Hand-over after the visit to the dealer group that equips small studios and touring players.

Their customers own one good keyboard and want more sounds without buying a second. They ask for a rack-mount synthesizer sound module: six voices, played over MIDI. They will take 4,000 a year.

What they need:
- It fits one unit (44.45 mm) of a 19-inch rack to IEC 60297, in a 450 mm opening. The rack holds it at the front only, by M6 screws at 465.1 x 31.75 mm.
- It also stands on a desk. Changing over takes no tool but the one for the rack screws.
- At most 330 mm deep over all that sticks out, without plugs, and 4.5 kg.
- Front: 18 commands, two pairs of them up/down and to be found by feel on a dark stage; a 16-character display; volume; 6.35 mm headphones; mains on/off; a light for incoming MIDI.
- Rear: two 6.35 mm outputs, two 3.5 mm tape sockets, MIDI in, out and thru (5-pin DIN), C14 mains inlet.
- A command answers to 2.5 N wherever the finger lands on it. Any control or socket survives a 50 N shove.
- 230 V, at most 20 W. It runs all day, silently, in rack air of 45 °C. Mains safety to IEC 62368-1.
- Case, controls and mechanical bought parts: 60 euros a set, without electronics and labour.

Our electronics group draws the sound circuit in parallel. It wants 500 cm² of main board, and its 5 V regulator sheds about 3 W.

We do final assembly, board assembly, sheet metal, machining and welding ourselves. Regular suppliers cover castings, extrusions, plastics, rubber, pressings, springs, turned parts, die-cut sheet, plating, painting and printing.

The designer's answer:

**What one rack unit leaves**

The panel is 44 mm high, 0.45 mm under the unit. With a floor and roof of 1 mm steel, 38.5 mm stays clear inside. The bulkiest bought part is the transformer, a 12 V, 16 VA type, 29 mm over its windings, which hang 9 mm below its mounting face. On 12 mm supports it clears the floor by 3 mm and the roof by 6.5 mm.

**Mains on the right, sound on the left**

The main board takes the left and middle of the case, 268 mm wide, and gives about 610 cm². Inlet, fuse board and transformer stand on the right. Between them runs the centre bracket, in galvanised steel. It carries two of the transformer's four screws and a corner of the main board, and rises as an earthed shield where the mains leads pass.

Under the fuse board lies a 0.5 mm sheet of flame-retardant polycarbonate, 3 mm larger than the board all round. Toothed washers bite through the paint, so that the top cover, the panel and centre brackets, heat sink and transformer core are earthed by their own screws.

**Switching mains from the front**

A switch behind the front panel would bring mains leads some 180 mm forward, past the transformer to the keys. I leave the switch on the fuse board and push it with a rod. Button and switch axes lie 13.8 mm apart, so the rod is cranked.

The rod is 179 mm long between its sockets. A flat ABS bar of 11 x 2 mm would buckle at π²EI/L², about 5 N with E = 2,300 MPa. A cross of 11 x 10 mm with 2 mm ribs reaches about 120 N as a straight bar, against the 50 N shove. The crank adds 50 x 13.8 = 690 N·mm at most, about 25 MPa as it bows, against some 40 MPa for ABS. It is in flame-retardant ABS because its end reaches over the fuse board. The stroke is 3.5 mm; the button stands 5 mm proud and is still 1.5 mm proud when pushed in.

**Hanging the weight by the ears**

At 4.5 kg, with the weight taken at mid-depth, each ear carries 22 N x 140 mm = 3,100 N·mm. Over 31.75 mm between rack screws that is 97 N a screw, 15.5 mm out from the bend. On half of the 36 mm bend, 18 x 2 mm, it gives about 125 MPa, even if the panel's ear behind which it sits helps nothing. DC01 steel yields at 140 MPa or more. Jolts on tour come on top; whether the panel's ear shares them enough, or the angles must be thicker, is still to be worked out. A 1 mm angle would see four times the stress, so the rack angles are 2 mm. Three M4 screws a side tie each angle to the case, two of them in clinch nuts in the panel bracket.

**A panel that carries no electronics**

Keys, display, headphone jack and potentiometer mount on a bracket, a channel of 1 mm galvanised steel behind the panel. The front can then be wired and tested before the painted part goes on.

The panel needs a 3 mm face, a ledge above and a sill below. Milled from solid, 480 x 44 x 24 mm of aluminium weighs 1.37 kg; an extrusion with the flanges already on it weighs about 0.27 kg. The price aim settles that. The ledge lies on the bracket's stiff upper flange and sets the height. The sill has 0.2 mm of play, which its screws close by bending the soft lower flange. The ledge screws are sunk, because the cover lies over them.

**Eighteen commands under the finger**

Eighteen single keys work 18 bought tactile switches of 1.0 N. The four of the up/down pairs carry a raised bar, 7 x 1.6 mm and 0.6 mm high, to be found in the dark. One tall rocking key for each pair would have no leverage near its axle, where a push of 2.5 N would not work it, and would need two more moulds and the axle. The bar takes only a second face insert in the key's mould.

A finger lands up to 7 mm off centre. With friction of 0.3, as of ABS on ABS, a key guided only by a 2 mm plate would jam, since 2 x 0.3 x 7 / 2 = 2.1, and anything over 1 sticks. I guide each key over 10.5 mm, on two ribs inside its skirt and in a window round its legs. The figure falls to 0.4. A foam cushion behind the rims holds the keys forward against their barbs.

With switches of 1.3 N and 0.5 N for the foam, such a push would still take 1.8 / (1 - 0.4) = 3 N, which is 0.5 N too much. So the switches are of 1.0 N and the keys of acetal. I take its friction on the ABS frames as 0.2, which makes the figure 2 x 0.2 x 7 / 10.5 = 0.27.

Six bosses, at most 48 mm apart, back the board. A 50 N shove at mid-span gives 50 x 48 / 4 = 600 N·mm, or about 60 MPa in a section 29 x 1.6 mm less two 2.4 mm screw holes, well within glass-epoxy laminate. The keys lie 7.5 mm off the row of bosses, though, and the twist this adds is not yet calculated.

**Heat without a fan**

The regulator screws to an extruded aluminium sink with six upright fins, about 160 cm² in all. Slots in floor and roof lie in line with the gaps between the fins. I estimate 3 to 5 K/W with the floor's help, so 45 + 3 x 5 = 60 °C if the air at the sink is no warmer than the rack's. It will be warmer: some 13 W more heat the same case, and neighbours in the rack can cover the slots. That rise must be calculated before release.

**Desk and rack**

On 5 mm feet the unit stands 46.2 mm high, too much for one rack unit. Screwed feet would need a tool. These are rubber with a barbed stem that pulls out of the floor by hand. All screw heads below then lie within the panel's 44 mm.

**How the pieces are made**

- Covers and panel bracket: turret punch and press brake. At 4,000 a year I keep blanking dies for smaller pieces.
- Rack angles, centre bracket, switch bracket: progressive die, then brake. The jack holder is laser cut.
- Threads in sheet: drawn, tapped collars; clinch nuts where load comes in or a bend is close.
- Keys, frames, knob, surround, button: moulded, walls mostly 1 to 2 mm, with draft. The keys are acetal, like the sleeve between rod and switch, and the rest ABS; display cover and lamp guide are acrylic.
- Film and foam: steel-rule die.
- Bought: transformer, inlet, display, switches, sockets, potentiometer, spacers, screws.

**Order of assembly**

1. Press stud and standoffs into the floor; add feet, film, spacers, centre bracket, inlet and transformer.
2. Fit the fuse board with its switch, then sleeve and rod.
3. Slide the main board's sockets through the rear wall and screw it down. Screw in the heat sink with its regulator, and only then solder the leads, so that no screw strains them.
4. Snap the keys into their frames before these go on the panel board. Beside a switch a leg has 0.5 mm, which bending in its 0.5 mm barb almost uses up.
5. Mount the front group on its bracket and screw that to the floor. Add power button, panel, knob, top cover and rack angles.

**Check against the brief**

- Rack fit: met in size with the feet out; sag at the rear is to be tested. 44 mm high, 440.2 mm over the side screw heads; the slots take M6 at 465.1 x 31.75 mm.
- Change-over without tools: the feet pull out by hand; the force is to be tested.
- Depth: met, 297.4 mm of 330 mm, from knob to inlet screws. The nominal depth is 290 mm.
- Mass: about 3.9 kg by estimate, above the nominal 3.5 kg but under 4.5 kg; to be weighed.
- Front and rear functions, board area: met, the area with 610 cm² against 500.
- 2.5 N anywhere on a key: missed at the corners. A straight push takes about 1.5 N; 7 mm off centre it is 1.5 / (1 - 0.27) = 2.1 N. At a corner, 7 mm aside and 6.5 mm up or down, the friction of both tilts adds up: 2 x 0.2 x 13.5 / 10.5 = 0.51, and the push is 1.5 / (1 - 0.51) = 3.1 N. Softer foam, with at most 0.2 N at full press in place of 0.5 N, gives 1.2 / (1 - 0.51) = 2.45 N, too close on a guessed friction. Before release, a slicker pairing of key and frame or lighter switches must join it to bring the corners within 2.5 N. That takes trials with moulded keys, and the model has none of these yet.
- 50 N shove: to be tested. The keys are the doubtful part; acetal may bear it briefly, but not as a lasting load. No stop spares post and switch: the frame's ribs must be made to catch the key just past its travel, or the switch's maker must confirm 50 N.
- 20 W: nominally 16 W, to be measured. The transformer's 16 VA is its output and losses come on top, so the circuit's draw needs a budget.
- 45 °C, silent: no fan; temperature to be tested.
- IEC 62368-1: to be tested. The front panel still needs a paint-free contact with its bracket to earth it, and the slots over and under the transformer a check as fire-enclosure openings.
- 60 euros: not costed. The extruded panel, punched covers and collars in place of loose nuts serve it.

Trade-offs I accept: the collars have only 0.5 mm of wall. One 12 V winding leaves the analogue supply to a converter on the main board, whose ripple in the sound is still to be measured.

design.py (build123d, millimetres) builds the pieces and their assembly, and ends with product, the parts list, where each made piece names the folder of its shop programs. Its other words: bodies: what moves as one, the first standing still; joins: how the copies of a body hold; joints: a tree, each at 0 in the pose drawn; holds_by: the pair that keeps a setting, or hand, or load; followers: pushed along until they touch; cables: drawn only; order: each copy with the way it comes from, and how far; show: about six seconds of the product at work; bends: pressed aside as the other moves; yearly: how many are made in a year; spec: the ratings, loads, sizes and flows of such a product. Part 1 of 2:

FILE: design.py
"""Six-voice synthesizer module, one unit high, for a 19-inch rack."""
from math import atan2, cos, degrees, hypot, pi, sin
from build123d import *

# Case. The panel's face is y = 0.
CASE_W, DEPTH = 430, 283
T, BEND_R = 1, 1  # sheet and inside bend radius
FOOT, FOOT_H, SOFT_R = 20, 5, 3  # the feet pull out for a rack; all else stays within the rack unit's 44.45
STEM_D, STEM_HEAD = 4.5, (5.7, 3.5, 3)  # a foot's stem, and its barbed head: base, tip, height
FLOOR = FOOT_H + T  # inside face
ROOF = FLOOR + 38.5  # inside face
SIDE = CASE_W / 2 - T  # inside face of the cover
REAR = DEPTH - T  # inside face of the rear wall
BEND = BEND_R + T
INNER_X = SIDE - BEND_R  # half width of what lies inside the cover
RELIEF, SETBACK = 1.5, BEND + 0.5  # slit beside a flange; an edge that ends short of a bend
CLINCH = {2.5: (4.2, 6.3, 1.5), 4: (5.4, 7.9, 2)}  # clinch nuts by thread: hole, body, height
COLLAR, STANDOFF_D = {3: 1.1, 4: 1.2}, 4.2  # heights of the drawn and tapped collars, by thread
WASHERS = {3: (6, 3.2, 0.4), 4: (8, 4.3, 0.5)}  # DIN 6797 toothed washers: outside, bore, thickness
M3_CLEAR, M4_CLEAR = 3.4, 4.5
HEM, HEM_Y, LIP = 12.5, 32, 8  # the cover's lower flanges and the rear wall's lip
FLOOR_Y = 13.5  # front edge of the floor
VENT_L, VENT_W, VENT_PITCH, VENT_N = 20, 2.5, 6, 11
VENTS = [(59, 232), (95, 74), (127, 74)]  # at the heat sink and the transformer
FEET = [(x, y) for x in (-165, 165) for y in (60, 262)]
HEM_SCREWS = [(x, y) for x in (-207, 207) for y in (42, 152, 262)]

# Front panel. Its slots take M6 screws on the IEC 60297 rack pattern.
PANEL_W, PANEL_H, PANEL_T, PANEL_R, MID = 480, 44, 3, 1, FLOOR + 18.2
RACK_X, RACK_Z, RACK_SLOT = 231, 31.75, (11, 6.8)
LEDGE_Y, LEDGE_T, SILL_T, LEAD_IN = 9, 2.5, 1.8, 1  # flanges that hold the panel bracket
SILL_PLAY, END_PLAY = 0.2, 0.3  # the ledge lies on the bracket and sets the panel's height; the play is at its soft lower flange and ends
SILL_Z = FLOOR - SILL_PLAY - SILL_T  # underside
WEB_Y, CHANNEL_Y, CHANNEL_TOP, CHANNEL_END = 24, 5, ROOF - LEDGE_T, SIDE - END_PLAY  # panel bracket
PANEL_SCREWS, LEDGE_SCREW_Y, SILL_SCREW_Y = (-175, 0, 175), 18, 10
FLOOR_SCREWS = [(x, LEDGE_SCREW_Y) for x in (-150, -50, 50, 150)]
SUNK_D = 6.72  # ISO 10642 M3 head
PHONES_X, KNOB_X, KNOB_Z = -189, -143, MID - 5
POWER_X, POWER_Z, LAMP_Z = 195, MID - 7, MID + 10
PHONES_HOLE, KNOB_HOLE, POWER_HOLE, LAMP_HOLE = 12, 14, (21, 17.6), (5.5, 2.5)
LAMP_FLANGE, GATE_ROOM = (12, 7), 0.7  # of the lamp guide, and the room round it for the stub of its gate
WINDOWS, WINDOW_H, WINDOW_R = [(-99, 72), (88, 168)], 30, 1.5

# Rack angles
ANGLE_T, ANGLE_L, ANGLE_H = 2, 49, 36
ANGLE_SCREWS = [(14, MID - 7.5), (14, MID + 7.5), (44, MID)]  # y, z

# Keys
KEY_X, KEY_Z, KEY_GAP, KEY_H, KEY_Y, KEY_SKIRT, KEY_TRAVEL = 16, 15, 1, 9, 7.2, 1.2, 0.25
WALL, COVE, DRAFT, FINE_DRAFT, PLAY = 1.5, 0.4, 1, 0.5, 0.2  # of all mouldings; the play is on each side
LEG_X, LEG_T, LEG_W, BARB, POST = 4.5, 1, 7, 0.5, (3.4, 1.2)  # a key's snap legs and its cross-shaped post
BARB_L, BARB_LAND = 1.1, 0.2  # short, so that the legs never reach the switch's soldered terminals
KEY_FLOAT = 0.3  # travel against the cushion alone, so that the highest switch is not pressed at rest
PRESS, SPIGOT_PRESS = 0.07, 0.09  # interference of the push fits
FRAME_Y, FRAME_T, FRAME_H, BOSS_Z = 11.5, 2, 29, 10
RIB, RIB_Z, RIB_Y, GUIDE_PLAY = (12.3, 1.4), 4.95, 1, 0.1  # ribs inside a key and the window round its legs guide it over 10.5
CUSHION_T, CUSHION_WEB, CUSHION_HOLE = 3, 3, (12.4, 11.2)  # soft foam that the keys' rims squeeze by 0.7, about 0.3 N each
MARK = (7, 1.6, 0.6)  # raised bar on the up/down keys, to be found by feel: length, width, height
KEY_PARTING = 2.5  # a key is widest this far from its rim, where its gate clears the cushion and the panel hides it
FRAMES = [(24, 2), (56, 2), (104, 2), (144, 3)]  # middle and columns
PAIR_X = FRAMES[1][0]  # middle of the two up/down pairs
TACT_W, TACT_BODY, TACT_H, TACT_D = 6, 3.5, 7, 3.5  # tactile switch 6 x 6 x 7
COLUMNS = [x + KEY_X * (i - (n - 1) / 2) for x, n in FRAMES for i in range(n)]
SWITCHES = [(x, z) for x in COLUMNS for z in (KEY_Z / 2, -KEY_Z / 2)]
MARKED_KEYS = [(x, z) for x, z in SWITCHES if abs(x - PAIR_X) < KEY_X]
KEYS = [at for at in SWITCHES if at not in MARKED_KEYS]

# Boards: left, front, right, rear, and their screws
PCB, SHORT_SPACER, LONG_SPACER, CORE_SPACER, FILM_T = 1.6, 6, 8, 12, 0.5
MAIN, MAIN_Z = (-201, 42, 67, REAR - 2.5), FLOOR + SHORT_SPACER
MAIN_SPACERS = [(-194, 49), (-70, 49), (48, 49), (-194, 160), (-70, 160), (0, 152), (58, 188), (-194, 248), (-140, 272)]
GROUND_SCREW, SHELF_SCREW = MAIN_SPACERS[-1], (62, 272)  # the first joins the circuit's ground to the case, between the jacks
FUSE, FUSE_Z = (103, 186, 199, 250), FLOOR + FILM_T + LONG_SPACER
FUSE_SPACERS = [(x, y) for x in (FUSE[0] + 5, FUSE[2] - 5) for y in (FUSE[1] + 5, FUSE[3] - 5)]
FILM = (FUSE[0] - 3, FUSE[1] - 3, FUSE[2] + 3, FUSE[3] + 3)
KEYBOARD, LAMP_ARM = (-3, -FRAME_H / 2, 181, FRAME_H / 2), (POWER_X + 6, 5)
KEYBOARD_Y = WEB_Y - LONG_SPACER - PCB  # face that carries the switches
KEYBOARD_SCREWS, KEYBOARD_RESTS = [(2, 0), (80, 9), (80, -9), (175, 0)], [(40, 0), (128, 0)]  # on bosses, 48 apart at most
PHONES = (PHONES_X - 8, -41, KNOB_X + 8, -1)  # hangs upside down behind the jack holder
LCD_X, LCD, LCD_PITCH, LCD_VIEW = -48, (85, 30), (81, 24), (66, 16)
LCD_SCREWS = [(LCD_X + i * LCD_PITCH[0] / 2, k * LCD_PITCH[1] / 2) for i in (-1, 1) for k in (-1, 1)]
PLUGS = {"mains": (146, 243), "primary": (110, 218), "secondary": (20, 176), "keys": (22, 52),
         "display": (-30, 52), "audio": (-194, 204), "phones": (-166, -35), "keyboard": (104, 0)}

# Sockets and switches; leads are counted from the face that meets the wall or bracket
HOLDER_Y, HOLDER_X, HOLDER_Z, HOLDER_T, HOLDER_FOOT = 7, (-201, -132), (-10, 14), 1.5, 9.5
HOLDER_SCREWS = (HOLDER_X[0] - 6.2, HOLDER_X[1] + 6.2)
OUTPUTS, TAPES, MIDI_X, MIDI_PITCH, MIDI_SCREW = (-185, -163), (-118, -96), -40, 24.5, 37
JACK_AXIS, MIDI_AXIS, JACK_NOSE, TAPE_NOSE, MIDI_NOSE, NOSE_PLAY = 8, 10, 11, 9, 15, 0.5
CLIP_T, CLIP_D, BUSH_D, SHAFT_D, SHAFT_ROOT, SHAFT_TEETH = 0.8, 9.4, 7, 6, 5.4, 18
KNOB_D, KNOB_H, KNOB_Y, KNOB_BORE, KNOB_TURN = 13, 10.5, 1.5, 8.5, 150
LEAD_D, LEAD_HOLE = 0.9, 1.2
JACK_LEADS = {"S": (5, -5), "R": (5, -12), "T": (5, -19), "TN": (-5, -19)}
TAPE_LEADS = {"S": (0, -5), "T": (0, -13)}
PEG_D, JACK_PEGS, TAPE_PEGS = 2.35, [(-5, -7), (-5, -26), (5, -26)], [(-3.5, -9), (3.5, -9)]  # they take a plug's force off the solder
POT_LEADS = {str(3 * row + i + 1): (2.5 * (1 - i), -5 - 3 * row) for row in range(2) for i in range(3)}  # 1 and 4 at the quiet end
DIN_LEADS = {1: (-7.5, -12), 4: (-5, -15), 2: (0, -12), 5: (5, -15), 3: (7.5, -12)}  # facing the socket, key up: 3 5 2 4 1
MIDI_LEADS = {f"{name}{pin}": (x + MIDI_PITCH * (i - 1), y)
              for i, name in enumerate("IOT") for pin, (x, y) in DIN_LEADS.items()}
POWER_LEADS = {"1": (-4, 19), "2": (4, 19)}
TO220_LEADS = {str(i + 1): (-2.5, 2.54 * (1 - i)) for i in range(3)}
LAMP_LEADS = {"1": (-1.27, 0), "2": (1.27, 0)}
INLET_X, INLET_Z, INLET_CUT, INLET_PITCH, INLET_T = 175, FLOOR + 19, (27.5, 20), 40, 3  # IEC 60320 C14
EARTH = (128, 266)

# Power button
SWITCH_X, SWITCH_Y, SWITCH_AXIS, SWITCH_PITCH, STROKE = 183, 212, 8, 20, 3.5
PLUNGER, PLUNGER_L, SPIGOT_D, SOCKET_L, SLEEVE_L = 3.3, 16, 5, 6, 14
BRACKET_W, BRACKET_H, BRACKET_FOOT = 28, 13, 13
BRACKET_SCREWS = [(SWITCH_X + x, SWITCH_Y - 8) for x in (-9, 9)]
BUTTON, BUTTON_H, BUTTON_Y, ROD = (18, 14.6), 14, 9, (11, 10, 2)  # rod: width, height, rib
SWITCH_Z = FUSE_Z + PCB + SWITCH_AXIS
SLEEVE_Y = SWITCH_Y - PLUNGER_L + SOCKET_L - SLEEVE_L / 2
CRANK = hypot(SWITCH_X - POWER_X, SWITCH_Z - POWER_Z)
CRANK_ANGLE = degrees(atan2(SWITCH_Z - POWER_Z, SWITCH_X - POWER_X))

# Transformer, centre bracket and heat sink
CORE_X, CORE_Y, CORE, CORE_PITCH, CORE_Z = 110, 80, (76, 64, 11), (64, 52), FLOOR + CORE_SPACER
RAIL_HOLES, CORE_SPACERS = ([(CORE_X + i * CORE_PITCH[0] / 2, CORE_Y + k * CORE_PITCH[1] / 2) for k in (-1, 1)] for i in (-1, 1))
SHROUD, LOW_WIRES, MAINS_WIRES = (46, 8, 7), (-19, -15), (15, 19)  # covers the joints of windings and leads
RAIL_X, RAIL_W, RAIL_Y, SHIELD_Y, SHIELD_TOP, SHELF_Y = 70, 15, 28, (121, 178), FLOOR + 34, 266
RAIL_SCREWS, RAIL_TAB = [(62, y) for y in (35, 100, 158)], (62, FLOOR + 16)
SINK_X, SINK_Y, SINK_H, SINK_WALL, SINK_TAP = 35, 229, 33, 6, 8  # it stands on the floor, its fins between the vents
FIN, FINS, FIN_PITCH = (27, 3), 6, 2 * VENT_PITCH
SINK_L = (FINS - 1) * FIN_PITCH + FIN[1]
SINK_NOTCH = (SINK_X - 0.5, SINK_Y - SINK_L / 2 - 2, SINK_Y + SINK_L / 2 + 2)  # in the main board: left, front, rear
TAB_Z, TAB_T = 16, 2.6  # TO-220F
SINK_TAB_Z = SHORT_SPACER + PCB + TAB_Z
SINK_SCREWS = [(SINK_X + SINK_WALL / 2, SINK_Y + s * 1.5 * FIN_PITCH) for s in (-1, 1)]

UP = (Align.CENTER, Align.CENTER, Align.MIN)
DOWN = (Align.CENTER, Align.CENTER, Align.MAX)
FORWARD, BACKWARD, UNDER = (90, 0, 0), (-90, 0, 0), (180, 0, 0)  # where a piece's own z points
LEFT, RIGHT = (0, -90, 0), (0, 90, 0)
INWARD = ((-1, RIGHT), (1, LEFT))

# Tapped collars, on the face away from the screw
HEM_TAPS = [Location((x, y, FLOOR + T)) for x, y in HEM_SCREWS]
SIDE_TAPS = [Location((s * SIDE, *ANGLE_SCREWS[2]), turn) for s, turn in INWARD]
INLET_TAPS = [Location((INLET_X + s * INLET_PITCH / 2, REAR, INLET_Z), FORWARD) for s in (-1, 1)]
WEB_TAPS = ([Location((x, WEB_Y + T, MID + z), BACKWARD) for x, z in KEYBOARD_SCREWS + KEYBOARD_RESTS]
            + [Location((x, WEB_Y + T, KNOB_Z), BACKWARD) for x in HOLDER_SCREWS])
FLANGE_TAPS = ([Location((x, y, FLOOR + T)) for x, y in FLOOR_SCREWS + [(x, SILL_SCREW_Y) for x in PANEL_SCREWS]]
               + [Location((x, LEDGE_SCREW_Y, CHANNEL_TOP - T), UNDER) for x in PANEL_SCREWS])
RAIL_TAPS = ([Location((x, y, FLOOR + T)) for x, y in RAIL_SCREWS] + [Location((*SHELF_SCREW, MAIN_Z - T), UNDER)]
             + [Location((RAIL_TAB[0], REAR - T, RAIL_TAB[1]), FORWARD)])
CORE_TAPS = [Location((x, y, CORE_Z - T), UNDER) for x, y in RAIL_HOLES]
BRACKET_TAPS = [Location((x - SWITCH_X, y - SWITCH_Y, T)) for x, y in BRACKET_SCREWS]
# Clinch nuts, where the rack's load comes in and where a bend leaves no room for a collar
END_NUTS = [Location((s * (CHANNEL_END - T), y, z), turn) for s, turn in INWARD for y, z in ANGLE_SCREWS[:2]]
LCD_NUTS = [Location((x, WEB_Y + T, MID + z), BACKWARD) for x, z in LCD_SCREWS]


def slab(x, y, z, mode=Mode.ADD):
    """A box between pairs of coordinates."""
    with Locations(tuple(sum(side) / 2 for side in (x, y, z))):
        Box(*[abs(b - a) for a, b in (x, y, z)], mode=mode)


def folded(plane, corners, t=T, r=BEND_R):
    """The section of a bent sheet, from the corners of its middle line."""
    line = [Vector(c) for c in corners]
    sides = [(b - a).normalized().cross(Vector(0, 0, 1)) for a, b in zip(line, line[1:])]
    pairs = list(zip(sides[:1] + sides, sides + sides[-1:]))
    mitres = [(m + n) / (1 + m.dot(n)) * (t / 2) for m, n in pairs]
    with BuildSketch(plane) as section:
        Polygon(*[p + m for p, m in zip(line, mitres)], *[p - m for p, m in zip(line, mitres)][::-1], align=None)
        for p, mitre, (m, n) in list(zip(line, mitres, pairs))[1:-1]:
            outward = mitre if m.cross(n).Z > 0 else -mitre
            fillet(section.vertices().sort_by_distance(p - outward)[0], r)
            fillet(section.vertices().sort_by_distance(p + outward)[0], r + t)
    return section.sketch.faces()


def holes(places, d, turn=(0, 0, 0), reach=2 * T):
    with Locations(*[Location(p, turn) for p in places]):
        Cylinder(d / 2, 2 * reach, mode=Mode.SUBTRACT)


def nut_holes(seats, d):
    with Locations(*seats):
        Cylinder(CLINCH[d][0] / 2, T, align=DOWN, mode=Mode.SUBTRACT)


def collars(seats, d):
    with Locations(*seats):
        Cylinder((d + T) / 2, COLLAR[d], align=UP)
        Cylinder(d / 2, 2 * COLLAR[d], mode=Mode.SUBTRACT)


def vents(z):
    with BuildSketch(Plane.XY.offset(z)) as slots:
        with Locations(*VENTS), GridLocations(0, VENT_PITCH, 1, VENT_N):
            SlotOverall(VENT_L, VENT_W)
    return slots.sketch.faces()


def leads(places, d=LEAD_D):
    with Locations(*places):
        Cylinder(d / 2, PCB + 1.4, align=DOWN)


def shifted(places, x, y):
    return [(x + u, y + v) for u, v in places]


def rounded(size, r, z=0):
    with BuildSketch(Plane.XY.offset(z)) as outline:
        RectangleRounded(*size, r)
    return outline.sketch


# ---------------------------------------------------------------- case
def panel_section():
    low, high, sill_y, sill, ledge = MID - PANEL_H / 2, MID + PANEL_H / 2, FLOOR_Y - 0.5, SILL_Z + SILL_T, CHANNEL_TOP
    return [(0, low), (PANEL_T, low), (PANEL_T, SILL_Z), (sill_y, SILL_Z), (sill_y, sill - LEAD_IN / 2),
            (sill_y - LEAD_IN, sill), (PANEL_T, sill), (PANEL_T, ledge), (WEB_Y - 2 * LEAD_IN, ledge), (WEB_Y, ledge + LEAD_IN),
            (WEB_Y, ROOF), (LEDGE_Y, ROOF), (LEDGE_Y, ROOF + T), (PANEL_T, ROOF + T), (PANEL_T, high), (0, high)]


def make_front_panel():
    with BuildPart() as panel:
        with BuildSketch(Plane.YZ):
            Polygon(*panel_section(), align=None)
        extrude(amount=PANEL_W / 2, both=True)
        for s in (-1, 1):
            slab((s * INNER_X, s * PANEL_W), (PANEL_T, WEB_Y), (0, 2 * MID), Mode.SUBTRACT)
        ends = panel.edges().filter_by(Axis.Y).group_by(Axis.X)
        fillet(ends[0] + ends[-1], PANEL_R)
        with BuildSketch(Plane.XZ):
            with Locations((0, MID)), GridLocations(2 * RACK_X, RACK_Z, 2, 2):
                SlotOverall(*RACK_SLOT)
            for left, right in WINDOWS:
                with Locations(((left + right) / 2, MID)):
                    RectangleRounded(right - left, WINDOW_H, WINDOW_R)
            with Locations((POWER_X, POWER_Z)):
                RectangleRounded(*POWER_HOLE, WINDOW_R)
            with Locations((POWER_X, LAMP_Z)):
                SlotOverall(*LAMP_HOLE)
            for x, d in ((PHONES_X, PHONES_HOLE), (KNOB_X, KNOB_HOLE)):
                with Locations((x, KNOB_Z)):
                    Circle(d / 2)
        extrude(amount=-PANEL_T, mode=Mode.SUBTRACT)
        with Locations(*[(x, LEDGE_SCREW_Y, ROOF) for x in PANEL_SCREWS]):
            CounterSinkHole(M3_CLEAR / 2, SUNK_D / 2, LEDGE_T, 90)
        holes([(x, SILL_SCREW_Y, SILL_Z) for x in PANEL_SCREWS], M3_CLEAR, reach=SILL_T)
    return panel.part


def make_top_cover():
    x, low, high, hem = SIDE + T / 2, FLOOR + T / 2, ROOF + T / 2, CASE_W / 2 - HEM
    with BuildPart() as cover:
        section = folded(Plane.XZ.offset(-DEPTH), [(-hem, low), (-x, low), (-x, high), (x, high), (x, low), (hem, low)])
        extrude(section, DEPTH - PANEL_T - 0.5, dir=(0, -1, 0))
        across = (-CASE_W, CASE_W)
        slab(across, (0, LEDGE_Y + 0.3), (ROOF + T - SETBACK, ROOF + T), Mode.SUBTRACT)
        slab(across, (0, HEM_Y), (FLOOR, FLOOR + SETBACK), Mode.SUBTRACT)
        slab(across, (DEPTH - SETBACK, DEPTH), (FLOOR, FLOOR + SETBACK), Mode.SUBTRACT)
        extrude(vents(ROOF), T, mode=Mode.SUBTRACT)
        holes([(s * SIDE, y, z) for s in (-1, 1) for y, z in ANGLE_SCREWS[:2]], M4_CLEAR, RIGHT)
        collars(HEM_TAPS, 3)
        collars(SIDE_TAPS, 4)
    return cover.part


def make_bottom_cover():
    low, back, high, top = FLOOR - T / 2, REAR + T / 2, ROOF - T / 2, MAIN_Z + PCB
    lip_x = CASE_W / 2 - HEM - 2
    with BuildPart() as cover:
        extrude(folded(Plane.YZ, [(FLOOR_Y, low), (back, low), (back, high), (DEPTH - LIP, high)]), INNER_X, both=True)
        for s in (-1, 1):
            slab((s * lip_x, s * INNER_X), (DEPTH - LIP, DEPTH), (ROOF - SETBACK - T, ROOF), Mode.SUBTRACT)
            slab((s * (lip_x + RELIEF), s * INNER_X), (REAR, DEPTH), (MID, ROOF - 0.5))
        extrude(vents(FOOT_H), T, mode=Mode.SUBTRACT)
        screws = HEM_SCREWS + FUSE_SPACERS + RAIL_SCREWS + SINK_SCREWS + FLOOR_SCREWS
        for places, d in ((screws, M3_CLEAR), (MAIN_SPACERS, STANDOFF_D), (CORE_SPACERS, M4_CLEAR), ([EARTH], 4), (FEET, STEM_D)):
            holes([(x, y, FLOOR) for x, y in places], d)
        for xs, z, d in ((OUTPUTS, top + JACK_AXIS, JACK_NOSE + NOSE_PLAY), (TAPES, top + JACK_AXIS, TAPE_NOSE + NOSE_PLAY),
                         ([MIDI_X + i * MIDI_PITCH for i in (-1, 0, 1)], top + MIDI_AXIS, MIDI_NOSE + 2 * NOSE_PLAY),
                         ([MIDI_X - MIDI_SCREW, MIDI_X + MIDI_SCREW], top + MIDI_AXIS, M3_CLEAR),
                         ([RAIL_TAB[0]], RAIL_TAB[1], M3_CLEAR)):
            holes([(x, REAR, z) for x in xs], d, FORWARD)
        with Locations((INLET_X, REAR, INLET_Z)):
            Box(INLET_CUT[0], 2 * T, INLET_CUT[1], mode=Mode.SUBTRACT)
        collars(INLET_TAPS, 3)
    return cover.part


def make_panel_bracket():
    web, low, high, x = WEB_Y + T / 2, FLOOR + T / 2, CHANNEL_TOP - T / 2, CHANNEL_END - T / 2
    with BuildPart() as bracket:
        extrude(folded(Plane.YZ, [(CHANNEL_Y, low), (web, low), (web, high), (CHANNEL_Y, high)]), CHANNEL_END - SETBACK, both=True)
        ends = folded(Plane.XY.offset(FLOOR + SETBACK), [(-x, CHANNEL_Y), (-x, web), (x, web), (x, CHANNEL_Y)])
        extrude(ends, CHANNEL_TOP - FLOOR - 2 * SETBACK, dir=(0, 0, 1))
        with BuildSketch(Plane.XZ.offset(-WEB_Y)):
            for at, size in ((((PHONES_X + KNOB_X) / 2, KNOB_Z + 2.5), (65, 21)), ((LCD_X, MID), (40, 18)),
                             ((PLUGS["keyboard"][0], MID), (36, 14)), ((POWER_X, POWER_Z), (16, 14))):
                with Locations(at):
                    Rectangle(*size)
        extrude(amount=-T, mode=Mode.SUBTRACT)
        collars(WEB_TAPS + FLANGE_TAPS, 3)
        nut_holes(LCD_NUTS, 2.5)
        nut_holes(END_NUTS, 4)
    return bracket.part

def make_centre_bracket():
    """A rail under the transformer, a shield beside it, a low wall past the heat sink, a shelf under the main board, a tab on the rear wall."""
    web, foot, shelf, tab = RAIL_X + T / 2, FLOOR + T / 2, MAIN_Z - T / 2, REAR - T / 2
    right, left, gap, root = RAIL_X + RAIL_W, RAIL_X + T - RAIL_W, 2 * RELIEF, MAIN_Z - SETBACK - 0.5
    with BuildPart() as bracket:
        for front, rear, corners in (
                (RAIL_Y, SHIELD_Y[1] - 12, [(left, foot), (web, foot), (web, root)]),
                (RAIL_Y, SHIELD_Y[0] - gap, [(web, root), (web, CORE_Z - T / 2), (right, CORE_Z - T / 2)]),
                (SHELF_Y, DEPTH - T - SETBACK, [(web, FLOOR), (web, shelf), (left, shelf)])):
            extrude(folded(Plane.XZ.offset(-front), corners), rear - front, dir=(0, 1, 0))
        slab((RAIL_X, RAIL_X + T), SHIELD_Y, (root, SHIELD_TOP))
        slab((RAIL_X, RAIL_X + T), (SHIELD_Y[1], SHELF_Y - RELIEF), (root, CORE_Z))
        slab((RAIL_X, RAIL_X + T), (SHIELD_Y[1] - 12 + gap, SHELF_Y), (FLOOR, root))
        section = folded(Plane.YZ.offset(left), [(SHELF_Y, shelf), (tab, shelf), (tab, RAIL_TAB[1] + 6)])
        extrude(section, RAIL_W - SETBACK, dir=(1, 0, 0))
        holes([(web, y, CORE_Z) for y in (SHIELD_Y[0] + 10, SHIELD_Y[1] - 10)], 4, RIGHT)  # for the die's pilots
        collars(RAIL_TAPS, 3)
        collars(CORE_TAPS, 4)
    return bracket.part


def make_rack_angle():
    ear, half = (PANEL_W - CASE_W) / 2, ANGLE_T / 2
    with BuildPart() as angle:
        extrude(folded(Plane.XY, [(ear, half), (half, half), (half, ANGLE_L)], ANGLE_T, ANGLE_T), ANGLE_H / 2, both=True)
        slab((3 * ANGLE_T, ear), (0, ANGLE_T), (-PANEL_H / 2, PANEL_H / 2))
        fillet([e for e in angle.edges().filter_by(Axis.Y) if e.center().X > 2 * ANGLE_T], PANEL_R)
        fillet(angle.edges().filter_by(Axis.X).group_by(Axis.Y)[-1], 3)
        with BuildSketch(Plane.XZ):
            with Locations((RACK_X - CASE_W / 2, 0)), GridLocations(0, RACK_Z, 1, 2):
                SlotOverall(*RACK_SLOT)
        extrude(amount=-ANGLE_T, mode=Mode.SUBTRACT)
        holes([(0, y - PANEL_T, z - MID) for y, z in ANGLE_SCREWS], M4_CLEAR, RIGHT, ANGLE_T)
    return angle.part


def make_jack_holder():
    (left, right), (low, high), half = HOLDER_X, HOLDER_Z, HOLDER_T / 2
    face, foot = HOLDER_Y - half, WEB_Y - half
    with BuildPart() as holder:
        corners = [(left - HOLDER_FOOT, foot), (left + half, foot), (left + half, face),
                   (right - half, face), (right - half, foot), (right + HOLDER_FOOT, foot)]
        extrude(folded(Plane.XY.offset(low), corners, HOLDER_T, HOLDER_T), high - low, dir=(0, 0, 1))
        ends = holder.edges().filter_by(Axis.Y).group_by(Axis.X)
        fillet(ends[0] + ends[-1], 2)
        holes([(x, foot, 0) for x in HOLDER_SCREWS], M3_CLEAR, FORWARD, half)
        holes([(PHONES_X, face, 0)], JACK_NOSE + 2 * PLAY, FORWARD)
        holes([(KNOB_X, face, 0)], BUSH_D + 2 * PLAY, FORWARD)
    return holder.part


def make_switch_bracket():
    with BuildPart() as bracket:
        extrude(folded(Plane.YZ, [(-BRACKET_FOOT, T / 2), (-T / 2, T / 2), (-T / 2, BRACKET_H)]), BRACKET_W / 2, both=True)
        slab((-4.5, 4.5), (-T, 0), (SWITCH_AXIS - 3, BRACKET_H), Mode.SUBTRACT)
        fillet([e for e in bracket.edges().filter_by(Axis.Y) if e.center().Z > BEND]
               + bracket.edges().filter_by(Axis.Z).group_by(Axis.Y)[0], 1.5)
        holes([(s * SWITCH_PITCH / 2, 0, SWITCH_AXIS) for s in (-1, 1)], M3_CLEAR, FORWARD)
        collars(BRACKET_TAPS, 3)
    return bracket.part


def sink_section():
    corners, tip = [], SINK_WALL + FIN[0]
    for y in (i * FIN_PITCH - SINK_L / 2 for i in range(FINS)):
        corners += [(SINK_WALL, y), (tip, y), (tip, y + FIN[1]), (SINK_WALL, y + FIN[1])]
    return [(0, -SINK_L / 2), *corners[1:-1], (0, SINK_L / 2)]


def make_heat_sink():
    """Air rises between its fins from the floor's vents to the roof's, and its foot passes heat into the floor."""
    with BuildPart() as sink:
        with BuildSketch():
            Polygon(*sink_section(), align=None)
        extrude(amount=SINK_H)
        holes([(0, 0, SINK_TAB_Z)], 3, RIGHT, SINK_WALL)
        for d, depth in ((3, SINK_TAP), (2.5, SINK_TAP + 1.5)):
            holes([(x - SINK_X, y - SINK_Y, 0) for x, y in SINK_SCREWS], d, reach=depth)
    return sink.part


def make_foot():
    """Its head is pushed through the floor, and is pulled out again, by hand."""
    base, tip, height = STEM_HEAD
    with BuildPart() as foot:
        extrude(rounded((FOOT, FOOT), SOFT_R), -FOOT_H, taper=DRAFT)
        Cylinder(STEM_D / 2, T, align=UP)
        with Locations((0, 0, T)):
            Cone(base / 2, tip / 2, height, align=UP)
    return foot.part


def make_insulating_sheet():
    left, front, right, rear = FILM
    with BuildPart() as film:
        with BuildSketch():
            with Locations(((left + right) / 2, (front + rear) / 2)):
                RectangleRounded(right - left, rear - front, SOFT_R)
            with Locations(*FUSE_SPACERS):
                Circle(M3_CLEAR / 2, mode=Mode.SUBTRACT)
        extrude(amount=FILM_T)
    return film.part


# ---------------------------------------------------------------- mouldings; all but the keys part at their own z = 0
def cove(moulding, z):
    """Rounds the inside corners that lie at one height."""
    fillet(moulding.edges().filter_by_position(Axis.Z, z - 0.01, z + 0.01), COVE)


def drafted(size, height, draft, r):
    """A block that narrows upward, with its four corners rounded."""
    with BuildPart() as block:
        with BuildSketch():
            Rectangle(*size)
        extrude(amount=height, taper=draft)
        fillet(block.edges().group_by(Axis.Z)[1], r)
    return block.part


def cap(size, height, skirt, draft=DRAFT, parting=0):
    """A hollow key top, open at z = 0."""
    with BuildPart() as shell:
        add(Location((0, 0, parting)) * drafted(size, height - parting, draft, 1.2))
        if parting:
            add(Location((0, 0, parting), UNDER) * drafted(size, parting, draft, 1.2))
        fillet(shell.edges().group_by(Axis.Z)[-1], 0.6)
        add(drafted([s - 2 * skirt for s in size], height - WALL, draft, 0.7), mode=Mode.SUBTRACT)
    return shell.part


def posts(places, tip):
    """Cross-shaped posts from a key's roof to its switches."""
    with BuildPart() as crosses:
        for turn in (0, 90):
            with BuildSketch(), Locations(*places):
                Rectangle(*POST, rotation=turn)
            extrude(amount=KEY_H - WALL - tip, taper=FINE_DRAFT)
    return Location((0, 0, KEY_H - WALL), UNDER) * crosses.part


SEAT = KEY_Y - KEYBOARD_Y + TACT_H  # top of a switch's plunger, from the key's rim
CATCH = KEY_Y - FRAME_Y  # face of the barbs


def make_key():
    """Its skirt slides on two ribs of the frame, its legs in a window. The cushion holds their barbs against the frame."""
    roof, tip, inner, outer = KEY_H - WALL, CATCH - BARB_L, LEG_X - LEG_T, LEG_X + BARB
    with BuildPart() as key:
        with BuildSketch(Plane.XZ):
            Polygon((inner - 0.25, roof), (inner, tip), (LEG_X - 0.1, tip), (outer - 0.05, CATCH - BARB_LAND), (outer, CATCH),
                    (LEG_X, CATCH), (LEG_X, 0), (outer, 0), (outer + 0.07, roof), align=None)
            mirror(about=Plane.YZ)
        extrude(amount=LEG_W, both=True)
        extrude(rounded((KEY_X, LEG_W + 0.2), 1, roof), tip - roof, taper=FINE_DRAFT, mode=Mode.INTERSECT)
        add(cap((KEY_X - KEY_GAP, KEY_Z - KEY_GAP), KEY_H, KEY_SKIRT, parting=KEY_PARTING))
        add(posts([(0, 0)], SEAT + KEY_FLOAT))
        cove(key, roof)
    return key.part


def make_marked_key():
    """A key of the up/down pairs, from the same mould with another insert for its face."""
    with BuildPart() as key:
        add(make_key())
        extrude(rounded(MARK[:2], 0.5, KEY_H), MARK[2], taper=DRAFT)
    return key.part


def frame_bosses(columns):
    return [(s * KEY_X * (columns - 2) / 2, s * BOSS_Z) for s in (-1, 1)]


def key_frame(columns):
    width, legs = columns * KEY_X - 2 * PLAY, KEYBOARD_Y - FRAME_Y
    with BuildPart() as frame:
        with BuildSketch():
            Rectangle(width, FRAME_H)
            with GridLocations(KEY_X, KEY_Z, columns, 2):
                Rectangle(2 * (LEG_X + GUIDE_PLAY), LEG_W + 2 * GUIDE_PLAY, mode=Mode.SUBTRACT)
        extrude(amount=FRAME_T)
        with BuildSketch():
            with GridLocations(width - FRAME_T, 0, 2, 1):
                Rectangle(FRAME_T, FRAME_H)
            with Locations(*frame_bosses(columns)):
                Circle(2.4)
        extrude(amount=-legs, taper=DRAFT)
        holes(frame_bosses(columns), 1.7, reach=legs)
        with BuildSketch(Plane.XY.offset(FRAME_T)) as guides:
            with GridLocations(KEY_X, KEY_Z, columns, 2), GridLocations(0, 2 * RIB_Z, 1, 2):
                Rectangle(*RIB)
            chamfer(guides.vertices(), COVE)
        extrude(amount=FRAME_Y - FRAME_T - RIB_Y, taper=FINE_DRAFT)
    return frame.part


def make_key_frame():
    return key_frame(2)


def make_wide_key_frame():
    return key_frame(3)


CUSHION_SLOT = (CUSHION_HOLE[0], CUSHION_HOLE[1] + KEY_Z)  # before the two middle screws
CUSHION_HOLES = [(at, CUSHION_HOLE) for at in SWITCHES] + [((KEYBOARD_SCREWS[1][0], 0), CUSHION_SLOT)]
CUSHION_X = (COLUMNS[0] + COLUMNS[-1]) / 2
CUSHION = (COLUMNS[-1] - COLUMNS[0] + CUSHION_SLOT[0] + 2 * CUSHION_WEB, CUSHION_SLOT[1] + 2 * CUSHION_WEB)


def make_key_cushion():
    with BuildPart() as cushion:
        with BuildSketch():
            with Locations((CUSHION_X, 0)):
                RectangleRounded(*CUSHION, MASK_R)
            for at, size in CUSHION_HOLES:
                with Locations(at):
                    RectangleRounded(*size, MASK_R, mode=Mode.SUBTRACT)
        extrude(amount=CUSHION_T)
    return cushion.part


PANE_W = COLUMNS[0] - KEY_X / 2 - WINDOWS[0][0]
PANE_X = WINDOWS[0][0] + PANE_W / 2
MASK, MASK_R = (PANE_W - 1, WINDOW_H + 2), 1  # shuts out the backlight round the display


def make_display_cover():
    size, rim = (PANE_W - 2 * PLAY, WINDOW_H - 2 * PLAY), 2
    with BuildPart() as cover:
        extrude(rounded(size, WINDOW_R), PANEL_T, taper=DRAFT)
        with BuildSketch():
            with Locations((-2 * rim, 0)):
                RectangleRounded(size[0] + 4 * rim, size[1] + 2 * rim, 1)
        extrude(amount=-WALL)
        extrude(rounded([s - 2 * rim for s in size], 1, -WALL), PANEL_T + WALL - rim, taper=DRAFT, mode=Mode.SUBTRACT)
        cove(cover, PANEL_T - rim)
    return cover.part


def make_display_mask():
    with BuildPart() as mask:
        with BuildSketch():
            RectangleRounded(*MASK, MASK_R)
            with Locations((LCD_X - PANE_X, 0)):
                RectangleRounded(*LCD_VIEW, MASK_R, mode=Mode.SUBTRACT)
        extrude(amount=FILM_T)
    return mask.part


def make_lamp_guide():
    with BuildPart() as guide:
        with BuildSketch() as pipe:
            SlotOverall(*[s - 2 * PLAY for s in LAMP_HOLE])
        extrude(amount=PANEL_T, taper=DRAFT)
        extrude(pipe.sketch, -5.3, taper=DRAFT)
        extrude(rounded(LAMP_FLANGE, 1), -WALL)
    return guide.part


def make_knob():
    with BuildPart() as knob:
        with BuildSketch(Plane.XZ):
            r = KNOB_D / 2
            Polygon((0, 0), (r, 0), (r - 0.05, 4), (r - 1, 4.6), (r - 1.2, KNOB_H), (0, KNOB_H), align=None)
        revolve()
        fillet(knob.edges().group_by(Axis.Z)[-1].filter_by(GeomType.CIRCLE), 0.8)
        with BuildSketch(Plane.XY.offset(KNOB_H)):
            with Locations((0, 2.5)):
                SlotOverall(3.6, 1, rotation=90)  # pointer
        extrude(amount=-0.4, mode=Mode.SUBTRACT)
        extrude(knurled(PRESS), KNOB_BORE, mode=Mode.SUBTRACT)
        Cone(SHAFT_D / 2 + 1.2, SHAFT_D / 2 + 0.2, 3.5, align=UP, mode=Mode.SUBTRACT)  # lead-in
    return knob.part


def knurled(under=0):
    """The 6 mm potentiometer shaft with its 18 teeth."""
    radii, step = [(d - under) / 2 for d in (SHAFT_D, SHAFT_ROOT)] * SHAFT_TEETH, pi / SHAFT_TEETH
    with BuildSketch() as shaft:
        Polygon(*[(r * cos(i * step), r * sin(i * step)) for i, r in enumerate(radii)], align=None)
    return shaft.sketch


def lamp_pocket(wall=0):
    """The room for the lamp guide's flange in the surround's plate, or the wall round that room."""
    outline = rounded([s + 2 * (GATE_ROOM + wall) for s in LAMP_FLANGE], 1 + wall)
    return Location((0, LAMP_Z - POWER_Z)) * extrude(outline, -WALL - wall, taper=3, mode=Mode.PRIVATE)


def make_power_surround():
    """Its plate is caught between the panel and both flanges of the panel bracket, and holds the lamp guide in a pocket."""
    low, high = FLOOR + PLAY - POWER_Z, CHANNEL_TOP - 2 * PLAY - POWER_Z
    with BuildPart() as surround:
        with BuildSketch(), Locations((0, (low + high) / 2)):
            RectangleRounded(POWER_HOLE[0] + 4, high - low, 1)
        extrude(amount=-WALL)
        add(lamp_pocket(WALL))
        add(lamp_pocket(), mode=Mode.SUBTRACT)
        with BuildSketch(), Locations((0, LAMP_Z - POWER_Z)):
            SlotOverall(*LAMP_HOLE)
        extrude(amount=-2 * WALL, mode=Mode.SUBTRACT)
        for reach in (PANEL_T + 0.5, -3):
            extrude(rounded([s - 2 * PLAY for s in POWER_HOLE], WINDOW_R), reach, taper=FINE_DRAFT)
            extrude(rounded([s + 2 * PLAY for s in BUTTON], 1.2), reach, taper=-FINE_DRAFT, mode=Mode.SUBTRACT)
    return surround.part


def cross(z=0, turn=0, under=0):
    """The section of the push rod's spigots. It keys the rod's crank to the sleeve, and so to the switch's square plunger."""
    with BuildSketch() as spigot:
        Circle((SPIGOT_D - under) / 2)
        with GridLocations(SPIGOT_D, SPIGOT_D, 2, 2):
            Rectangle(*[SPIGOT_D - ROD[2] + under] * 2, mode=Mode.SUBTRACT)
    return Location((0, 0, z), (0, 0, turn)) * spigot.sketch


def make_power_button():
    """Its flange cannot pass the surround, which keeps button, rod and sleeve in their sockets."""
    with BuildPart() as button:
        with BuildSketch():
            RectangleRounded(*[s + 2 for s in BUTTON], 1.5)
            RectangleRounded(*[s - WALL for s in BUTTON], 1, mode=Mode.SUBTRACT)
        extrude(amount=1.2)
        add(cap(BUTTON, BUTTON_H, WALL, FINE_DRAFT))
        Cone(3.4, 3.52, BUTTON_H - WALL, align=UP)
        Cylinder((SPIGOT_D - SPIGOT_PRESS) / 2, SOCKET_L + 0.5, align=UP, mode=Mode.SUBTRACT)
        Cone(2.44, 2.3, BUTTON_H - WALL, align=UP, mode=Mode.SUBTRACT)
        cove(button, BUTTON_H - WALL)
    return button.part


ROD_L = SLEEVE_Y - SLEEVE_L / 2 - BUTTON_Y


def rod_section(width, z=0, setback=0):
    knee = WEB_Y + 12 - BUTTON_Y
    return folded(Plane.XY.offset(z), [(0, setback), (0, knee), (CRANK, knee + CRANK), (CRANK, ROD_L - setback)], width, 8 - width / 2)


def make_push_rod():
    """A cranked bar of cross section."""
    width, height, rib = ROD
    with BuildPart() as rod:
        loft(rod_section(rib + 0.1) + rod_section(rib, height / 2, 0.05))
        mirror(about=Plane.XY)
        extrude(rod_section(width), rib / 2, both=True)
        with BuildSketch(Plane.XZ, Plane(Location((CRANK, ROD_L, 0), BACKWARD))):  # the ribs run on as spigots
            add(cross())
        extrude(amount=SOCKET_L, both=True)
        ends = rod.edges().group_by(Axis.Y)
        chamfer(ends[0] + ends[-1], 0.4)
    return rod.part


def make_sleeve():
    with BuildPart() as sleeve:
        Cone(4, 3.85, SLEEVE_L / 2, align=UP)
        mirror(about=Plane.XY)
        extrude(cross(SLEEVE_L / 2, CRANK_ANGLE, SPIGOT_PRESS), -SOCKET_L - 0.3, mode=Mode.SUBTRACT)
        with Locations((0, 0, -SLEEVE_L / 2)):
            Box(PLUNGER - PRESS, PLUNGER - PRESS, SOCKET_L, align=UP, mode=Mode.SUBTRACT)
        chamfer(sleeve.edges().group_by(Axis.Z)[0].filter_by(GeomType.LINE), 0.4)
    return sleeve.part


# ---------------------------------------------------------------- bare boards
FRAME_SCREWS = [(x + u, v) for x, n in FRAMES for u, v in frame_bosses(n)]
SCREW_HOLE, SMALL_HOLE, LAMP_LEAD_HOLE = 3.2, 2.4, 0.9


def board(size, drilled, right_edge=None):
    left, front, right, rear = size
    with BuildPart() as bare:
        with BuildSketch() as outline:
            Polygon((left, front), (right, front), *right_edge or [(right, rear)], (left, rear), align=None)
            fillet(outline.vertices(), 1)
            for places, d in drilled:
                with Locations(*places):
                    Circle(d / 2, mode=Mode.SUBTRACT)
        extrude(amount=PCB)
    return bare.part

def make_main_board():
    sockets = [(JACK_LEADS, x, REAR) for x in OUTPUTS] + [(TAPE_LEADS, x, REAR) for x in TAPES]
    sockets += [(MIDI_LEADS, MIDI_X, REAR), (TO220_LEADS, SINK_X, SINK_Y)]
    pegs = [p for places, xs in ((JACK_PEGS, OUTPUTS), (TAPE_PEGS, TAPES)) for x in xs for p in shifted(places, x, REAR)]
    (left, front, rear), right = SINK_NOTCH, MAIN[2]
    return board(MAIN, [([*MAIN_SPACERS, SHELF_SCREW], M3_CLEAR), (pegs, SMALL_HOLE),
                        ([p for pins, x, y in sockets for p in shifted(pins.values(), x, y)], LEAD_HOLE)],
                 [(right, front), (left, front), (left, rear), (right, rear), MAIN[2:]])


def make_fuse_board():
    return board(FUSE, [(FUSE_SPACERS + BRACKET_SCREWS, SCREW_HOLE), (shifted(POWER_LEADS.values(), SWITCH_X, SWITCH_Y), LEAD_HOLE)])


def make_panel_board():
    return board(KEYBOARD, [(KEYBOARD_SCREWS, SCREW_HOLE), (FRAME_SCREWS, SMALL_HOLE),
                            (shifted(LAMP_LEADS.values(), POWER_X, LAMP_Z - MID), LAMP_LEAD_HOLE)],
                 [(KEYBOARD[2], LAMP_ARM[1]), LAMP_ARM, (LAMP_ARM[0], KEYBOARD[3])])

def make_phones_board():
    return board(PHONES, [(shifted(JACK_LEADS.values(), PHONES_X, 0) + shifted(POT_LEADS.values(), KNOB_X, 0), LEAD_HOLE)])


# ---------------------------------------------------------------- bought parts
def jack(body, nose_d, nose_l, plug, pins, pegs=(), groove=False):
    with BuildPart() as socket:
        slab((-body[0] / 2, body[0] / 2), (-body[1], 0), (0, body[2]))
        with Locations(Location((0, 0, JACK_AXIS), BACKWARD)):
            Cylinder(nose_d / 2, nose_l, align=UP)
            with Locations((0, 0, nose_l)):
                Cylinder(plug[0] / 2, plug[1], align=DOWN, mode=Mode.SUBTRACT)
        if groove:
            with BuildSketch(Plane.XZ.offset(-HOLDER_T)):
                with Locations((0, JACK_AXIS)):
                    Circle(nose_d / 2)
                    Circle(CLIP_D / 2, mode=Mode.SUBTRACT)
            extrude(amount=-CLIP_T, mode=Mode.SUBTRACT)
        if pegs:
            leads(pegs, PEG_D)
        leads(pins.values())
    return socket.part


def make_phones_jack():
    return jack((16, 26, 15), JACK_NOSE, HOLDER_Y + 0.5, (6.4, 32), JACK_LEADS, groove=True)  # IEC 60603-11, 6.35 mm


def make_output_jack():
    return jack((16, 30, 15), JACK_NOSE, 3, (6.4, 32), JACK_LEADS, JACK_PEGS)  # IEC 60603-11, 6.35 mm


def make_tape_jack():
    return jack((11, 17, 13), TAPE_NOSE, 3, (3.6, 17), TAPE_LEADS, TAPE_PEGS)  # IEC 60603-11, 3.5 mm


def make_jack_clip():
    with BuildPart() as clip:
        with BuildSketch():
            RectangleRounded(14, 14, 2)
            Circle(CLIP_D / 2, mode=Mode.SUBTRACT)
            with Locations((0, -5)):
                Rectangle(CLIP_D - 0.8, 10, mode=Mode.SUBTRACT)
        extrude(amount=CLIP_T)
    return clip.part


def make_midi_socket():
    """Three five-pin 180-degree sockets to IEC 60130-9."""
    with BuildPart() as socket:
        slab((-MIDI_SCREW - 4, MIDI_SCREW + 4), (-17, 0), (0, 2 * MIDI_AXIS))
        face = Plane((0, T, MIDI_AXIS), x_dir=(-1, 0, 0), z_dir=(0, 1, 0))
        with Locations(face), GridLocations(MIDI_PITCH, 0, 3, 1):
            Cylinder(MIDI_NOSE / 2, T, align=DOWN)
        with BuildSketch(face):
            with GridLocations(MIDI_PITCH, 0, 3, 1):
                Circle(6.8)
                Circle(5.8, mode=Mode.SUBTRACT)
                with Locations((0, 5.2)):
                    Rectangle(2.6, 2.4)
                with PolarLocations(3.5, 5, 180, 180, endpoint=True):
                    Circle(0.8)
            with GridLocations(2 * MIDI_SCREW, 0, 2, 1):
                Circle(1.15)
        extrude(amount=-11, mode=Mode.SUBTRACT)
        leads(MIDI_LEADS.values())
    return socket.part


def make_mains_inlet():
    with BuildPart() as inlet:
        with BuildSketch():
            RectangleRounded(31, 23, 3)
            SlotOverall(INLET_PITCH + 10, 12)
            with GridLocations(INLET_PITCH, 0, 2, 1):
                Circle(M3_CLEAR / 2, mode=Mode.SUBTRACT)
        extrude(amount=INLET_T)
        extrude(rounded([s - 0.4 for s in INLET_CUT], 2), -16)
        with BuildSketch(Plane.XY.offset(INLET_T)) as mouth:
            Rectangle(24.5, 16.5)
            chamfer(mouth.vertices().group_by(Axis.Y)[0], 4.5)
        extrude(amount=-17, mode=Mode.SUBTRACT)
        for x, y, tip in ((7, 2, -2), (0, -2, 1), (-7, 2, -2)):  # live, earth 3 mm ahead, and neutral, through to their tabs
            slab((x - 1, x + 1), (y - 2, y + 2), (-24, tip))
    return inlet.part


def make_transformer():
    """Its windings are taped and their joints shrouded, so nothing live lies bare under the vents."""
    with BuildPart() as transformer:
        Box(*CORE, align=UP)
        with Locations((0, 0, CORE[2] / 2)):
            Box(46, 58, 29)
        fillet([e for e in transformer.edges().filter_by(Axis.X) if abs(e.center().Z - CORE[2] / 2) > CORE[2]], 5)
        with GridLocations(*CORE_PITCH, 2, 2):
            Hole(M4_CLEAR / 2)
        with Locations((0, CORE[1] / 2, CORE[2])):
            Box(*SHROUD, align=UP)
    return transformer.part


def make_display():
    with BuildPart() as display:
        Box(*LCD, PCB, align=UP)
        with GridLocations(*LCD_PITCH, 2, 2):
            Hole(2.7 / 2)
        Box(71, 25, PCB + 8.5, align=UP)
        extrude(rounded(LCD_VIEW, 1, PCB + 8.5), -0.6, mode=Mode.SUBTRACT)
        Box(22, 6, 7, align=DOWN)  # header
    return display.part


def make_regulator():
    with BuildPart() as regulator:
        slab((-TAB_T, 0), (-5, 5), (3.5, TAB_Z + 3.3))
        slab((-4.5, 0), (-5, 5), (3.5, TAB_Z - 3.3))
        holes([(0, 0, TAB_Z)], SCREW_HOLE, RIGHT, TAB_T)
        with Locations(*TO220_LEADS.values()):
            Cylinder(LEAD_D / 2, 7)
    return regulator.part


def make_potentiometer():
    with BuildPart() as pot:
        slab((-5.5, 5.5), (-11, 0), (0, JACK_AXIS + 5.5))
        with Locations(Location((0, 0, JACK_AXIS), BACKWARD)):
            Cylinder(BUSH_D / 2, 5, align=UP)
            Cylinder(SHAFT_D / 2 + 0.03, 10, mode=Mode.SUBTRACT)
        leads(POT_LEADS.values())
    return pot.part


def make_pot_shaft():
    with BuildPart() as shaft:
        extrude(knurled(), KNOB_BORE)
        slab((-0.5, 0.5), (-SHAFT_D, SHAFT_D), (2, KNOB_BORE), Mode.SUBTRACT)  # the halves spring against the knob
        Cylinder(SHAFT_D / 2, HOLDER_Y + 5 - KNOB_Y, align=DOWN)
    return shaft.part


def make_power_switch():
    with BuildPart() as switch:
        slab((-8, 8), (0, 23), (0, 15))
        slab((-BRACKET_W / 2, BRACKET_W / 2), (0, 3), (SWITCH_AXIS - 4, SWITCH_AXIS + 4))
        holes([(s * SWITCH_PITCH / 2, 0, SWITCH_AXIS) for s in (-1, 1)], 3, FORWARD, 3)
        with Locations((0, 0, SWITCH_AXIS)):
            Box(PLUNGER + 0.1, 2 * (12 + STROKE), PLUNGER + 0.1, mode=Mode.SUBTRACT)
        leads(POWER_LEADS.values())
    return switch.part


def make_power_plunger():
    with BuildPart() as plunger:
        slab((-PLUNGER / 2, PLUNGER / 2), (-PLUNGER_L, 12), (-PLUNGER / 2, PLUNGER / 2))
    return plunger.part


def make_tact_switch():
    with BuildPart() as switch:
        Box(TACT_W, TACT_W, TACT_BODY, align=UP)
        with GridLocations(7.4, 4.5, 2, 2):
            Box(1.6, 0.7, 0.3, align=UP)
        with Locations((0, 0, 1)):
            Cylinder(TACT_D / 2 + 0.03, TACT_BODY, align=UP, mode=Mode.SUBTRACT)
    return switch.part


def make_tact_plunger():
    with BuildPart() as plunger:
        with Locations((0, 0, TACT_H)):
            Cylinder(TACT_D / 2, TACT_H - 1 - KEY_TRAVEL, align=DOWN)
    return plunger.part


def make_lamp():
    with BuildPart() as lamp:
        Cylinder(1.5, 5.16, align=UP)
        fillet(lamp.edges().sort_by(Axis.Z)[-1], 1.4)
        Cylinder(1.9, 1, align=UP)
        with Locations(*LAMP_LEADS.values()):
            Box(0.5, 0.5, 4, align=DOWN)
    return lamp.part


def make_earth_tag():
    with BuildPart() as tag:
        with BuildSketch():
            Circle(4)
            with Locations((7, 0)):
                Rectangle(12, 4)
            Circle(2.15, mode=Mode.SUBTRACT)
        extrude(amount=0.8)
    return tag.part


def pin(d, length):
    with BuildPart() as rod:
        Cylinder(d / 2, length, align=UP)
    return rod.part


def washer(d):
    outside, bore, thickness = WASHERS[d]
    with BuildPart() as ring:
        Cylinder(outside / 2, thickness, align=UP)
        Hole(bore / 2)
    return ring.part


def clinch_nut(d):
    shank, body, height = CLINCH[d]
    with BuildPart() as nut:
        Cylinder(body / 2, height, align=UP)
        Cylinder(shank / 2, 0.9, align=DOWN)
        Hole(d / 2)
    return nut.part


def make_standoff():
    with BuildPart() as standoff:
        Cylinder(STANDOFF_D / 2, T + SHORT_SPACER, align=UP)
        Hole(3 / 2)
    return standoff.part


def screw(d, length, head_d, head_h):
    with BuildPart() as pan:
        Cylinder(head_d / 2, head_h, align=UP)
        fillet(pan.edges().sort_by(Axis.Z)[-1], head_h / 2)
        Cylinder(d / 2, length, align=DOWN)
        with Locations((0, 0, head_h)), PolarLocations(0, 2, 0, 180):
            Box(head_d / 2, d / 5, head_h / 2, align=DOWN, mode=Mode.SUBTRACT)
    return pan.part


def make_sunk_screw():
    with BuildPart() as sunk:
        Cone(1.5, SUNK_D / 2, (SUNK_D - 3) / 2, align=DOWN)
        Cylinder(1.5, 6, align=DOWN)
    return sunk.part


def hexagon(flats, height, d, stud=0):
    """A nut, a spacer, or a boss with a threaded stud."""
    with BuildPart() as nut:
        with BuildSketch():
            RegularPolygon(flats / 2, 6, major_radius=False)
        extrude(amount=height)
        with Locations((0, 0, height)):
            Cylinder(d / 2, height - 2 if stud else height, align=DOWN, mode=Mode.SUBTRACT)
        if stud:
            Cylinder(d / 2, stud, align=DOWN)
    return nut.part


if __name__ == "__main__":
    m3x4, m3x5, m3x6, m3x8 = (screw(3, length, 5.6, 2.4) for length in (4, 5, 6, 8))
    m4x6, m4x16 = (screw(4, length, 8, 3.1) for length in (6, 16))
    low_m3x5, low_m3x6, low_m3x8 = (screw(3, length, 5.7, 1.65) for length in (5, 6, 8))
    low_m4x6, display_screw, sunk_screw = screw(4, 6, 7.6, 2.2), screw(2.5, 6, 5, 2.1), make_sunk_screw()
    frame_screw, socket_screw = screw(2.2, 6.5, 4.2, 1.8), screw(2.9, 9.5, 5.5, 2.4)
    standoff, long_spacer, core_spacer = make_standoff(), hexagon(5.5, LONG_SPACER, 3), hexagon(7, CORE_SPACER, 4)
    boss, display_boss = hexagon(5.5, LONG_SPACER, 3, 5), hexagon(5, LONG_SPACER, 2.5, 5)
    display_nut, m4_nut = (clinch_nut(d) for d in CLINCH)
    m3_washer, m4_washer = (washer(d) for d in WASHERS)
    core_screws = RAIL_HOLES + CORE_SPACERS
    under_washer, core_top, on_switch = FOOT_H - WASHERS[3][2], CORE_Z + CORE[2], Location((SWITCH_X, SWITCH_Y, FUSE_Z + PCB))
    angle, foot, key, marked_key, frame = make_rack_angle(), make_foot(), make_key(), make_marked_key(), make_key_frame()
    tact, plunger = make_tact_switch(), make_tact_plunger()
    output_jack, tape_jack = make_output_jack(), make_tape_jack()
    main_top, fuse_top, board_back = MAIN_Z + PCB, FUSE_Z + PCB, KEYBOARD_Y + PCB
    hanging = Location((0, HOLDER_Y, KNOB_Z + JACK_AXIS), UNDER)
    assembly = Compound(children=[
        Location() * make_bottom_cover(),  # Bottom cover-1
        Location() * make_top_cover(),  # Top cover-1
        Location() * make_front_panel(),  # Front panel-1
        Location() * make_panel_bracket(),  # Panel bracket-1
        Location() * make_centre_bracket(),  # Centre bracket-1
        Location((-CASE_W / 2, PANEL_T, MID), (0, 180, 0)) * angle,  # Rack angle-1
        Location((CASE_W / 2, PANEL_T, MID)) * angle,  # Rack angle-2
        *[Location((x, y, FOOT_H)) * foot for x, y in FEET],  # Foot
        Location((PANE_X, PANEL_T, MID), FORWARD) * make_display_cover(),  # Display cover-1
        Location((PANE_X, PANEL_T + WALL + FILM_T, MID), FORWARD) * make_display_mask(),  # Display mask-1
        Location((POWER_X, PANEL_T, LAMP_Z), FORWARD) * make_lamp_guide(),  # Lamp guide-1
        Location((POWER_X, PANEL_T, POWER_Z), FORWARD) * make_power_surround(),  # Power surround-1
        Location((POWER_X, BUTTON_Y, POWER_Z), FORWARD) * make_power_button(),  # Power button-1
        Location((POWER_X, BUTTON_Y, POWER_Z), (0, -CRANK_ANGLE, 0)) * make_push_rod(),  # Push rod-1
        Location((SWITCH_X, SLEEVE_Y, SWITCH_Z), FORWARD) * make_sleeve(),  # Sleeve-1
        Location((0, 0, FLOOR)) * make_insulating_sheet(),  # Insulating sheet-1
        Location((0, 0, FUSE_Z)) * make_fuse_board(),  # Fuse board-1
        on_switch * make_switch_bracket(),  # Switch bracket-1
        on_switch * make_power_switch(),  # Power switch-1
        Location((SWITCH_X, SWITCH_Y, SWITCH_Z)) * make_power_plunger(),  # Power plunger-1
